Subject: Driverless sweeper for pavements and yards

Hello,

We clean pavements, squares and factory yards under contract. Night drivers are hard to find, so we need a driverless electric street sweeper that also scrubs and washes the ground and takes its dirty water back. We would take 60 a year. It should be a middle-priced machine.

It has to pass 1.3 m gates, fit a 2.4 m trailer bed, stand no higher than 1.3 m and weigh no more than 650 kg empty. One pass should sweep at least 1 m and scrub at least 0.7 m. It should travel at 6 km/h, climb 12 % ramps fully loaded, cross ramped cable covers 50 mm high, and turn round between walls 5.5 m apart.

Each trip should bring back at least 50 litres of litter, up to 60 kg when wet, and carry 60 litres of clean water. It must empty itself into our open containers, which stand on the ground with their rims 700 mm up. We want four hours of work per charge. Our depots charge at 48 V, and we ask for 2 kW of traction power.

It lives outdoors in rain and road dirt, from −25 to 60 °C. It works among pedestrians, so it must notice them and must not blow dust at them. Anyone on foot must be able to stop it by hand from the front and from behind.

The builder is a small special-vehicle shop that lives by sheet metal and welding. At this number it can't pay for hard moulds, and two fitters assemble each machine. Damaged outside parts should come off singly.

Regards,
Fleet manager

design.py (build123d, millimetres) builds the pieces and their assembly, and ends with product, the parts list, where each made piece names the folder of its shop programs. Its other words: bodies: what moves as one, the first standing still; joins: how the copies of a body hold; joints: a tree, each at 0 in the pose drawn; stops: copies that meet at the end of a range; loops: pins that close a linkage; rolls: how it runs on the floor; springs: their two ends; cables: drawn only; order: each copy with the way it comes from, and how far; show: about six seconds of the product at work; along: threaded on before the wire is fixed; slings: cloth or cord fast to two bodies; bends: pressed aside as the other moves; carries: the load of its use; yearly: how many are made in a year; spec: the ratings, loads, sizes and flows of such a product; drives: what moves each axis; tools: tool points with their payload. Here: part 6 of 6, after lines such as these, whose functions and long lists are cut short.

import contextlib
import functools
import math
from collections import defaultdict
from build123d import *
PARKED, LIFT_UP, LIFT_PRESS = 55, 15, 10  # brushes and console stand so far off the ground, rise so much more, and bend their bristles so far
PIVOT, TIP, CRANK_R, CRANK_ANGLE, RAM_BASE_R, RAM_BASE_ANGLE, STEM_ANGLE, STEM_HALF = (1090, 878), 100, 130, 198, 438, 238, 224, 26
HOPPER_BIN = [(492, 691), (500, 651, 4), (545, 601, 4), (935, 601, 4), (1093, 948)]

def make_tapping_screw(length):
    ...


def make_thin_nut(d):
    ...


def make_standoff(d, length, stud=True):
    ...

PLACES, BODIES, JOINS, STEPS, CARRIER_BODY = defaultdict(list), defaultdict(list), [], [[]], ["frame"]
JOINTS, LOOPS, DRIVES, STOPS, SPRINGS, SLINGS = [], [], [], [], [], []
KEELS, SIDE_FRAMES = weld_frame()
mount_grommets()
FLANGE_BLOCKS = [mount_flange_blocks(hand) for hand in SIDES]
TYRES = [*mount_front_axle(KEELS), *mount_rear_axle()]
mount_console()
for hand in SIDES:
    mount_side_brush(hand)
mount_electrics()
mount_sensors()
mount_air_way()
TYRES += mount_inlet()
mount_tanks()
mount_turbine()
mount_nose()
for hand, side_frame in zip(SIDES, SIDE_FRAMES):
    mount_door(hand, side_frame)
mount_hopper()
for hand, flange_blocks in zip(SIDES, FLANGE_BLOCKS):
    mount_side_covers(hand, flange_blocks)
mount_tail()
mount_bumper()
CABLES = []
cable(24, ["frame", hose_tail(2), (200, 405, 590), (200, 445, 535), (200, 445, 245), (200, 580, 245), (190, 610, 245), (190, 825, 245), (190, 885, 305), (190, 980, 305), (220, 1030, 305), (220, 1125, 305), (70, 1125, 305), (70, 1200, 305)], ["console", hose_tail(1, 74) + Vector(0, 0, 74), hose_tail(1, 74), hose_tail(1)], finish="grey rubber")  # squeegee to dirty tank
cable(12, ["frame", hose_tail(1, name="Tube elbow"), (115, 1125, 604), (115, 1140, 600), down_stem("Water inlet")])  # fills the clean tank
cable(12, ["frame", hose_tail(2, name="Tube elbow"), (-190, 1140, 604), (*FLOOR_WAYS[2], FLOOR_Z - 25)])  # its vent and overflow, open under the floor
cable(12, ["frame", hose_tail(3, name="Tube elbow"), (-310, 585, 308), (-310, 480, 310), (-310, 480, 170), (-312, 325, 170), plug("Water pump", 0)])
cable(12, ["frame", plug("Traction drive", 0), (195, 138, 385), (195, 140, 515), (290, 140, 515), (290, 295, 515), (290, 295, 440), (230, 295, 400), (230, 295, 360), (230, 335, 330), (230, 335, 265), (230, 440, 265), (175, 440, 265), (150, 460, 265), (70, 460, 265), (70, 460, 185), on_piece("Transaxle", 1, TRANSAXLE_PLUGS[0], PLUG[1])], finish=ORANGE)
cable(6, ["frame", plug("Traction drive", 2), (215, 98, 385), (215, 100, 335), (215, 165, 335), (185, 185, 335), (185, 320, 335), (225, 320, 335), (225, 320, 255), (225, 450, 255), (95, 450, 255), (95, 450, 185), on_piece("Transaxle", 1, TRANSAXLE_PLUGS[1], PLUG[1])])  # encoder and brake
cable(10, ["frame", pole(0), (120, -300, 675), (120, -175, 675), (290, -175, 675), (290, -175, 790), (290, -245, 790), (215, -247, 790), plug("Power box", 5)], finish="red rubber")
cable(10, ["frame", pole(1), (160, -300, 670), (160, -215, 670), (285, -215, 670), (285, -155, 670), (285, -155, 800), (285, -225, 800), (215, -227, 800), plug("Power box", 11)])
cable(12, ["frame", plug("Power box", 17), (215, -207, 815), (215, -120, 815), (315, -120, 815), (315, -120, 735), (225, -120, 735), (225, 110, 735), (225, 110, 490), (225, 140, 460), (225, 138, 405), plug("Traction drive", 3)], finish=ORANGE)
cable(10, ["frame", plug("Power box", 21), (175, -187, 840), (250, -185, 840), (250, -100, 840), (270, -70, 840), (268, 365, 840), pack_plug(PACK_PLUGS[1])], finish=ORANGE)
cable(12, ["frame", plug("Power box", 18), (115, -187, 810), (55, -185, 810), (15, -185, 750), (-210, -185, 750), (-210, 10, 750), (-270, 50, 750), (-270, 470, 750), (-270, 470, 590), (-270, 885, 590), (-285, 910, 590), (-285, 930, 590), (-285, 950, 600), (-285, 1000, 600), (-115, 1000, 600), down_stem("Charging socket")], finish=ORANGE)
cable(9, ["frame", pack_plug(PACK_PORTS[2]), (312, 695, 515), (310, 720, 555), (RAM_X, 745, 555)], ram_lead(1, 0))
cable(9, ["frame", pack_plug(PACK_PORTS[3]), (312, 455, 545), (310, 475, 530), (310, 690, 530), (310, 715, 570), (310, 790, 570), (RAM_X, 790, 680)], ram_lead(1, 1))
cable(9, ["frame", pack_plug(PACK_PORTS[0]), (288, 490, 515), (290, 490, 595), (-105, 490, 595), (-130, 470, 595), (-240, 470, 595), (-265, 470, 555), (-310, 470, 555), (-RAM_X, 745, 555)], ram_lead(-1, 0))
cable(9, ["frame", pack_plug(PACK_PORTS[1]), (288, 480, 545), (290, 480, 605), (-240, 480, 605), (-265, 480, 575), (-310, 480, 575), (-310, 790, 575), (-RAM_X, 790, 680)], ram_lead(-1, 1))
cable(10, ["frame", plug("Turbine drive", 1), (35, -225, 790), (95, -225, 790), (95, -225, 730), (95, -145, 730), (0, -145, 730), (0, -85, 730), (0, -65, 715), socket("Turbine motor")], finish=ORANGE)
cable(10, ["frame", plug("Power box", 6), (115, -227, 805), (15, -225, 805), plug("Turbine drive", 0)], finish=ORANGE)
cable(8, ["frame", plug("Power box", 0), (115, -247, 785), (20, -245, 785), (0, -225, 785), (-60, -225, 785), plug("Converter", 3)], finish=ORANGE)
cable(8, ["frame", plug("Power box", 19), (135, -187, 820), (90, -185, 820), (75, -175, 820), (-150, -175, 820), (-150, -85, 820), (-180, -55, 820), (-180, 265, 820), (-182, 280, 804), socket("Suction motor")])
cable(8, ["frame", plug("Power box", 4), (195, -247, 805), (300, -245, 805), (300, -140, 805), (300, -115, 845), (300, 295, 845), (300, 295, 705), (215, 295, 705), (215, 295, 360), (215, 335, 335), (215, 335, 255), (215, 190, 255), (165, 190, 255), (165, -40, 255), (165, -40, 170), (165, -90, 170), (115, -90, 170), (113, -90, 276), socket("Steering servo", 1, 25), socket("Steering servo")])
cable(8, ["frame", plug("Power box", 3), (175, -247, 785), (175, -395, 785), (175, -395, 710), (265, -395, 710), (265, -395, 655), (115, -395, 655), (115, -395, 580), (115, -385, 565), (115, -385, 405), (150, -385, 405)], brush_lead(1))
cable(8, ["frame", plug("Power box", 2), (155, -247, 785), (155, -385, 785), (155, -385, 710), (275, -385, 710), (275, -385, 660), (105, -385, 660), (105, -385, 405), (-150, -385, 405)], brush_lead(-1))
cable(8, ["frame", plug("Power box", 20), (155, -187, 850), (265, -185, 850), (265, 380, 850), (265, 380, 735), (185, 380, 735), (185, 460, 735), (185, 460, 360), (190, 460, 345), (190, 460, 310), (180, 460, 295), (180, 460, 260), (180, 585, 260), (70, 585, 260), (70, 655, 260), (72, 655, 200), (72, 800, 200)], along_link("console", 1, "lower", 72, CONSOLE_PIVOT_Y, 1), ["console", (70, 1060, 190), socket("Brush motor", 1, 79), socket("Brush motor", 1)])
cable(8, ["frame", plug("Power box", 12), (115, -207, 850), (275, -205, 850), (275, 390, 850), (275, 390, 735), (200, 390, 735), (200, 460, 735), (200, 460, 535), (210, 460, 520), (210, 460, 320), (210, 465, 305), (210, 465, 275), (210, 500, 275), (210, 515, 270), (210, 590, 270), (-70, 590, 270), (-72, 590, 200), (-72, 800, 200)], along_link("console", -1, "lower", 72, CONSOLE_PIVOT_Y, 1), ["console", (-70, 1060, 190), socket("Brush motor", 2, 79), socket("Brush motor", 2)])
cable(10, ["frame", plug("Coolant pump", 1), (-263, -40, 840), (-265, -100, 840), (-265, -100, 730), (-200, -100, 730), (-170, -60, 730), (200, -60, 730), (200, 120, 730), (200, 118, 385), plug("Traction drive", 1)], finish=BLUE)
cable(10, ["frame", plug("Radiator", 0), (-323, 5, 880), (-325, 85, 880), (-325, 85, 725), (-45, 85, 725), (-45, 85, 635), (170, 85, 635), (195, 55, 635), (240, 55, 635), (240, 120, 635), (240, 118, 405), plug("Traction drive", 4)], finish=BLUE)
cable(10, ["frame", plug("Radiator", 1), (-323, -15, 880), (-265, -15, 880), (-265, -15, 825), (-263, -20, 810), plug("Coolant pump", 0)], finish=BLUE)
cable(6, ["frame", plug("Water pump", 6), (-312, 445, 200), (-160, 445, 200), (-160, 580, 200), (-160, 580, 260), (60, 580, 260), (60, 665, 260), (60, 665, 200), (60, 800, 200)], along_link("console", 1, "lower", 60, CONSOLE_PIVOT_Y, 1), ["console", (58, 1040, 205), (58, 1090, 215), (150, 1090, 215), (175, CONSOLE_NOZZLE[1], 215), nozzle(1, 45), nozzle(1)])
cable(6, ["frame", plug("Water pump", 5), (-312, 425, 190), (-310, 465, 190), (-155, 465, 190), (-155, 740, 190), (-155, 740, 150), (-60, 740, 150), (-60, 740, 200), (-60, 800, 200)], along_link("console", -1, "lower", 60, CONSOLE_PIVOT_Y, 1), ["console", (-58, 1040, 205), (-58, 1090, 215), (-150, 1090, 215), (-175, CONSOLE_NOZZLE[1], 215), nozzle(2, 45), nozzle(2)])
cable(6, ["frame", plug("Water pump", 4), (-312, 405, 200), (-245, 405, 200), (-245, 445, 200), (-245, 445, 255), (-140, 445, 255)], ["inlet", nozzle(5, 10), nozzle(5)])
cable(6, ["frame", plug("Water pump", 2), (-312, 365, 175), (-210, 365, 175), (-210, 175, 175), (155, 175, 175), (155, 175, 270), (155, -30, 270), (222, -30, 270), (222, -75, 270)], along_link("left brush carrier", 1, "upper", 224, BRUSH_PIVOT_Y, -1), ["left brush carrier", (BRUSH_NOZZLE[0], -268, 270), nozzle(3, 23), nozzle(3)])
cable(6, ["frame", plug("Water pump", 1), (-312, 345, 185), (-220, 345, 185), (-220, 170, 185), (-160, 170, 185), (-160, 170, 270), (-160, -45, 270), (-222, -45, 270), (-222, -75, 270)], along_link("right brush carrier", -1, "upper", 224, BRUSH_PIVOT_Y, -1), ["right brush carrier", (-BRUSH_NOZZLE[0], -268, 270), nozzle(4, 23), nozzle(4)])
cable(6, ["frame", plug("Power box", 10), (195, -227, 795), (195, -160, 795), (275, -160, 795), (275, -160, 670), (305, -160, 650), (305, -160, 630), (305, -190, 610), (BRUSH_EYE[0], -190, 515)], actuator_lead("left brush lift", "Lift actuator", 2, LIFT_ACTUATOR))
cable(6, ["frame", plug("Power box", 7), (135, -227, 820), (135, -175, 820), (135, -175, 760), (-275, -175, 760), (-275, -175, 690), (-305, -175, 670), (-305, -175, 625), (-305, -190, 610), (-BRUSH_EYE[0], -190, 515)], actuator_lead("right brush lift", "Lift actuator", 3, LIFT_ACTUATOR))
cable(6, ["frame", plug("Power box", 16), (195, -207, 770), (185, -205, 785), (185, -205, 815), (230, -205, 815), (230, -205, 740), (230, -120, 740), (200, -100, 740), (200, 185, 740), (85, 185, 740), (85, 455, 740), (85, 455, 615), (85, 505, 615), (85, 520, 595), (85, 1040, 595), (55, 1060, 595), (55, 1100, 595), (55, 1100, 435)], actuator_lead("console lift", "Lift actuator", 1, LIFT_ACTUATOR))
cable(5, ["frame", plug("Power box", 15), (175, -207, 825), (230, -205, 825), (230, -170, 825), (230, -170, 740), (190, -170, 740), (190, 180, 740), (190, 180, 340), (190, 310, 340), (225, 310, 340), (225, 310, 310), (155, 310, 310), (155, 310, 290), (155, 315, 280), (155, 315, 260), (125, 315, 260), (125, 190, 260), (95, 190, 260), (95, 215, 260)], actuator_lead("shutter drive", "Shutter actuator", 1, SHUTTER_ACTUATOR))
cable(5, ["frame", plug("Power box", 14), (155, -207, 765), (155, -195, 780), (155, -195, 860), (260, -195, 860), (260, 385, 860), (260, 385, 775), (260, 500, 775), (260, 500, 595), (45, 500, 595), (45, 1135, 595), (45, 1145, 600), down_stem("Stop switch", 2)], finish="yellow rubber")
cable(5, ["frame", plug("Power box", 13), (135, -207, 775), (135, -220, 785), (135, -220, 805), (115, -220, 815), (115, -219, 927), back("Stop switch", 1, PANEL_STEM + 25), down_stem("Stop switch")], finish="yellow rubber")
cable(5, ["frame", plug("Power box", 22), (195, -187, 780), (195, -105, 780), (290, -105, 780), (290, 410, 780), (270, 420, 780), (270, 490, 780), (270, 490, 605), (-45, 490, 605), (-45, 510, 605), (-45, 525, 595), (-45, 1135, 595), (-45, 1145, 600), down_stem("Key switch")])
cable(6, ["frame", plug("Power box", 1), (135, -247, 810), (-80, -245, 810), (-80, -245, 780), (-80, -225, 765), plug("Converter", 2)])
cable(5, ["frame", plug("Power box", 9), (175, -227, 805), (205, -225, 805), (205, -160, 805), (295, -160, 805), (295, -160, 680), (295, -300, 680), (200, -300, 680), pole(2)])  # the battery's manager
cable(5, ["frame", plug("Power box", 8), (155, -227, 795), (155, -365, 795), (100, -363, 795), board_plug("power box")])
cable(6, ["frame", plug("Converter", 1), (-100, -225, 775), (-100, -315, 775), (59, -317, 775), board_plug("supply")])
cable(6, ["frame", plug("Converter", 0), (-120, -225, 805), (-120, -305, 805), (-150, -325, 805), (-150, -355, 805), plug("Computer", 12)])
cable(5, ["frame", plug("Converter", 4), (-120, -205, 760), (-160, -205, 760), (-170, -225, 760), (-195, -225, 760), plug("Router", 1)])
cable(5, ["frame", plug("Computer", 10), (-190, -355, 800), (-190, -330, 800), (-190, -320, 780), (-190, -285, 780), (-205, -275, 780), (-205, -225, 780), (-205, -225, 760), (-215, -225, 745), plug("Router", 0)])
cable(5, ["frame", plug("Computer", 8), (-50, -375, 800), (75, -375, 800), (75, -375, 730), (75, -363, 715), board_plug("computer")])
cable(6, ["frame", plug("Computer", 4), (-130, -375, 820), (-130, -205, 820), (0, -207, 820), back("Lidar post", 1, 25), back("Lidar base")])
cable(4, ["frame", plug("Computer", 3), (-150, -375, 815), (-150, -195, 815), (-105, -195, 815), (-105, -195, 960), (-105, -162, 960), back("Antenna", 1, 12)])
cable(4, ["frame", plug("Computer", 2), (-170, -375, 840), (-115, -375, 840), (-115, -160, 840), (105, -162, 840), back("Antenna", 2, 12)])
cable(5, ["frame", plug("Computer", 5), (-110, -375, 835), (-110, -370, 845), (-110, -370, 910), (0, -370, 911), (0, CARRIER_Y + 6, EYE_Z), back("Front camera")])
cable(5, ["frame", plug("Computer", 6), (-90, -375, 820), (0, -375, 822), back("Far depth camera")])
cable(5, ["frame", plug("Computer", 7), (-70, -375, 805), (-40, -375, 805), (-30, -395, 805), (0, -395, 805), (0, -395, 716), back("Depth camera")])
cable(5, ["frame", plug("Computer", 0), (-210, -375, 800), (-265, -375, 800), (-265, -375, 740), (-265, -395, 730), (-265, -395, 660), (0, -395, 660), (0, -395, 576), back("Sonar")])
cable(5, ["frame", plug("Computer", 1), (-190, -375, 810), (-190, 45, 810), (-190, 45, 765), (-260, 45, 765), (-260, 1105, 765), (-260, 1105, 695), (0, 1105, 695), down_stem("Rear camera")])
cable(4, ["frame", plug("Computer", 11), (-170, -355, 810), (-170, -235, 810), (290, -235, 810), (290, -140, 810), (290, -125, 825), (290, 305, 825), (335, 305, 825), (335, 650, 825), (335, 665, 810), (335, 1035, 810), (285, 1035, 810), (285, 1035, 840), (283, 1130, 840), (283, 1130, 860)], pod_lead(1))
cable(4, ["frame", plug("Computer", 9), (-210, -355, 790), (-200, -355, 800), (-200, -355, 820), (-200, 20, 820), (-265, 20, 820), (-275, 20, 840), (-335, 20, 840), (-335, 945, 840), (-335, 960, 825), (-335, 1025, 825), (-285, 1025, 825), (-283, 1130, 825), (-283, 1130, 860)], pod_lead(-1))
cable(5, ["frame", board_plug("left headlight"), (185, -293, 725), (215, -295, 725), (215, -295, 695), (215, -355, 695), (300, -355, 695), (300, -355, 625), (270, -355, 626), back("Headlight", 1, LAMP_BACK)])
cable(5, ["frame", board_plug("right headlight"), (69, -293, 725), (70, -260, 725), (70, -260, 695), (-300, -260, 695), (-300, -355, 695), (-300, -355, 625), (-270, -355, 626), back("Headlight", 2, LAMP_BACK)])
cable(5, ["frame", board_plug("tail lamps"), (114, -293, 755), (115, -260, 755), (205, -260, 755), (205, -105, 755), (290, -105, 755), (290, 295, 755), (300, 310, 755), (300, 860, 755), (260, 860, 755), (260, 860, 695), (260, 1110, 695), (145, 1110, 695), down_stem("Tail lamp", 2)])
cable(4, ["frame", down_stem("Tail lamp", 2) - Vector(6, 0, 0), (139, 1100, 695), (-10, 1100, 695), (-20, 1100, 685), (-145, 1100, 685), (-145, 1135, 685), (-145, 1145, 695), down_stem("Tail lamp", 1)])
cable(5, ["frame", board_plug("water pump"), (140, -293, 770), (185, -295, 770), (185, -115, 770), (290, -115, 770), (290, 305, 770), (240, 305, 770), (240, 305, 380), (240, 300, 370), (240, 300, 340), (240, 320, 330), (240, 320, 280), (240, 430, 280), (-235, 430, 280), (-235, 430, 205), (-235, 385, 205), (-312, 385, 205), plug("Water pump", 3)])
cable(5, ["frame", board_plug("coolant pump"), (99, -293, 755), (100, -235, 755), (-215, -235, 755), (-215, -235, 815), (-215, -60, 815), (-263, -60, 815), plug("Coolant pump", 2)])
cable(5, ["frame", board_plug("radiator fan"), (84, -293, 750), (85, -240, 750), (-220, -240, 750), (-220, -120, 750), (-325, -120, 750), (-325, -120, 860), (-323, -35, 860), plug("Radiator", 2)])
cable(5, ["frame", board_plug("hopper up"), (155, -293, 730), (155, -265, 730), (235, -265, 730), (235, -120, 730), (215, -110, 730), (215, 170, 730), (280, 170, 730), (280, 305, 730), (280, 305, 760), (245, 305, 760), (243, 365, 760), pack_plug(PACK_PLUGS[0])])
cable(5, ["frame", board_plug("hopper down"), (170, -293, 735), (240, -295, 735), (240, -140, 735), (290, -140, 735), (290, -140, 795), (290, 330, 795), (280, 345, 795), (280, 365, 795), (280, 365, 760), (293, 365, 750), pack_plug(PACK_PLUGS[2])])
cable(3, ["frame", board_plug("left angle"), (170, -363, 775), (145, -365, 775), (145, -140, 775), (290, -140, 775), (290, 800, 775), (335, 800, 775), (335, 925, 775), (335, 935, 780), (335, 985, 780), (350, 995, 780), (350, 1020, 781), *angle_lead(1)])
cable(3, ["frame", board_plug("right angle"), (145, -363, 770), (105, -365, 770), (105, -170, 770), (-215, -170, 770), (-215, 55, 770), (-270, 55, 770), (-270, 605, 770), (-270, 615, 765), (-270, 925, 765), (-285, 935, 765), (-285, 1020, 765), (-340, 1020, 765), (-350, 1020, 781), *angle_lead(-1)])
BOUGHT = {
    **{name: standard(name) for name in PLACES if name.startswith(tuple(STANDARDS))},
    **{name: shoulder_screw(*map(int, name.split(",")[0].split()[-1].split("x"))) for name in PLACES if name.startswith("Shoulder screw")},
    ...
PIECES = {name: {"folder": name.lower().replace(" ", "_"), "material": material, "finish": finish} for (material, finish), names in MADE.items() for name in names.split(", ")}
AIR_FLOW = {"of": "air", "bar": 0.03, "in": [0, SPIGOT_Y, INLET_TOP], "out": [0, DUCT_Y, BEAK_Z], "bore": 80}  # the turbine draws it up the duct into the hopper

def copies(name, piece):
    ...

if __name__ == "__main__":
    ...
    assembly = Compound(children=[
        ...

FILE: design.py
        *copies("Standoff M3x10", make_standoff(3, 10)),  # Standoff M3x10
        *copies("Standoff M4x30", make_standoff(4, 30)),  # Standoff M4x30
        *copies("Standoff M4x70", make_standoff(4, 70)),  # Standoff M4x70
        *copies("Standoff M4x100", make_standoff(4, 100)),  # Standoff M4x100
        *copies("Standoff M6x20", make_standoff(6, 20)),  # Standoff M6x20
        *copies("Standoff M8x80", make_standoff(8, 80, False)),  # Standoff M8x80
        *copies("Tapping screw 4.2x13", make_tapping_screw(13)),  # Tapping screw 4.2x13
        *copies("Tapping screw 4.2x16", make_tapping_screw(16)),  # Tapping screw 4.2x16
        *copies("Thin nut M10", make_thin_nut(10)),  # Thin nut M10
        *copies("Thin nut M20, thread lock", make_thin_nut(20)),  # Thin nut M20, thread lock
    ])

product = {
    "name": "Driverless street sweeper, washing version",
    "yearly": 60,
    "pieces": {**PIECES, **BOUGHT},
    "bodies": dict(BODIES),
    "joins": JOINS,
    "joints": JOINTS,
    "loops": LOOPS,
    "stops": STOPS,
    "springs": SPRINGS,
    "slings": SLINGS,
    "bends": [["Duct wiper-1", "Spigot-1"]],
    "drives": DRIVES,
    "tools": [{"on": "Hopper bin-1", "at": [0, (HOPPER_BIN[2][0] + HOPPER_BIN[3][0]) / 2, HOPPER_BIN[2][1]], "payload_kg": 75}],  # wet litter, an estimate
    "carries": [{"on": ["Hopper bin-1"], "newtons": 750}, {"on": ["Clean tank-1"], "newtons": 750}, {"on": ["Dirty tank-1"], "newtons": 500}],
    "rolls": {"along": [0, -1, 0], "wheels": TYRES},
    "cables": CABLES,
    "order": STEPS[0],
    "show": [
        {"move": {"left brush lift": PARKED, "right brush lift": PARKED, "console lift": PARKED, "console float.slide": 0, "console float.turn": 0}, "seconds": 1},
        {"move": {"roll": 700, "left brush": -720, "right brush": 720, "left scrub brush": -900, "right scrub brush": 900, "impeller": 3600, "shutter drive": -60}, "seconds": 2, "steady": True},
        {"move": {"steering": 30, "axle": 0, "left brush lift": 0, "right brush lift": 0, "console lift": 0, "console float.slide": 0, "console float.turn": 0, "shutter drive": 0}, "seconds": 1},
        {"move": {"steering": 0, "axle": 0, "hopper": -TIP}, "seconds": 1.5},
        {"move": {"hatch": 80}, "seconds": 0.5},
        {"move": {"hatch": 0, "hopper": 0}, "seconds": 1.5},
    ],
    "spec": {"size": [2136, None, 1148], "grams": 570000, "volts": 48, "watts": 2000, "run_hours": 4, "use": "vehicle, outdoor, wet", "celsius": [-25, 60], "flows": [AIR_FLOW]},
}
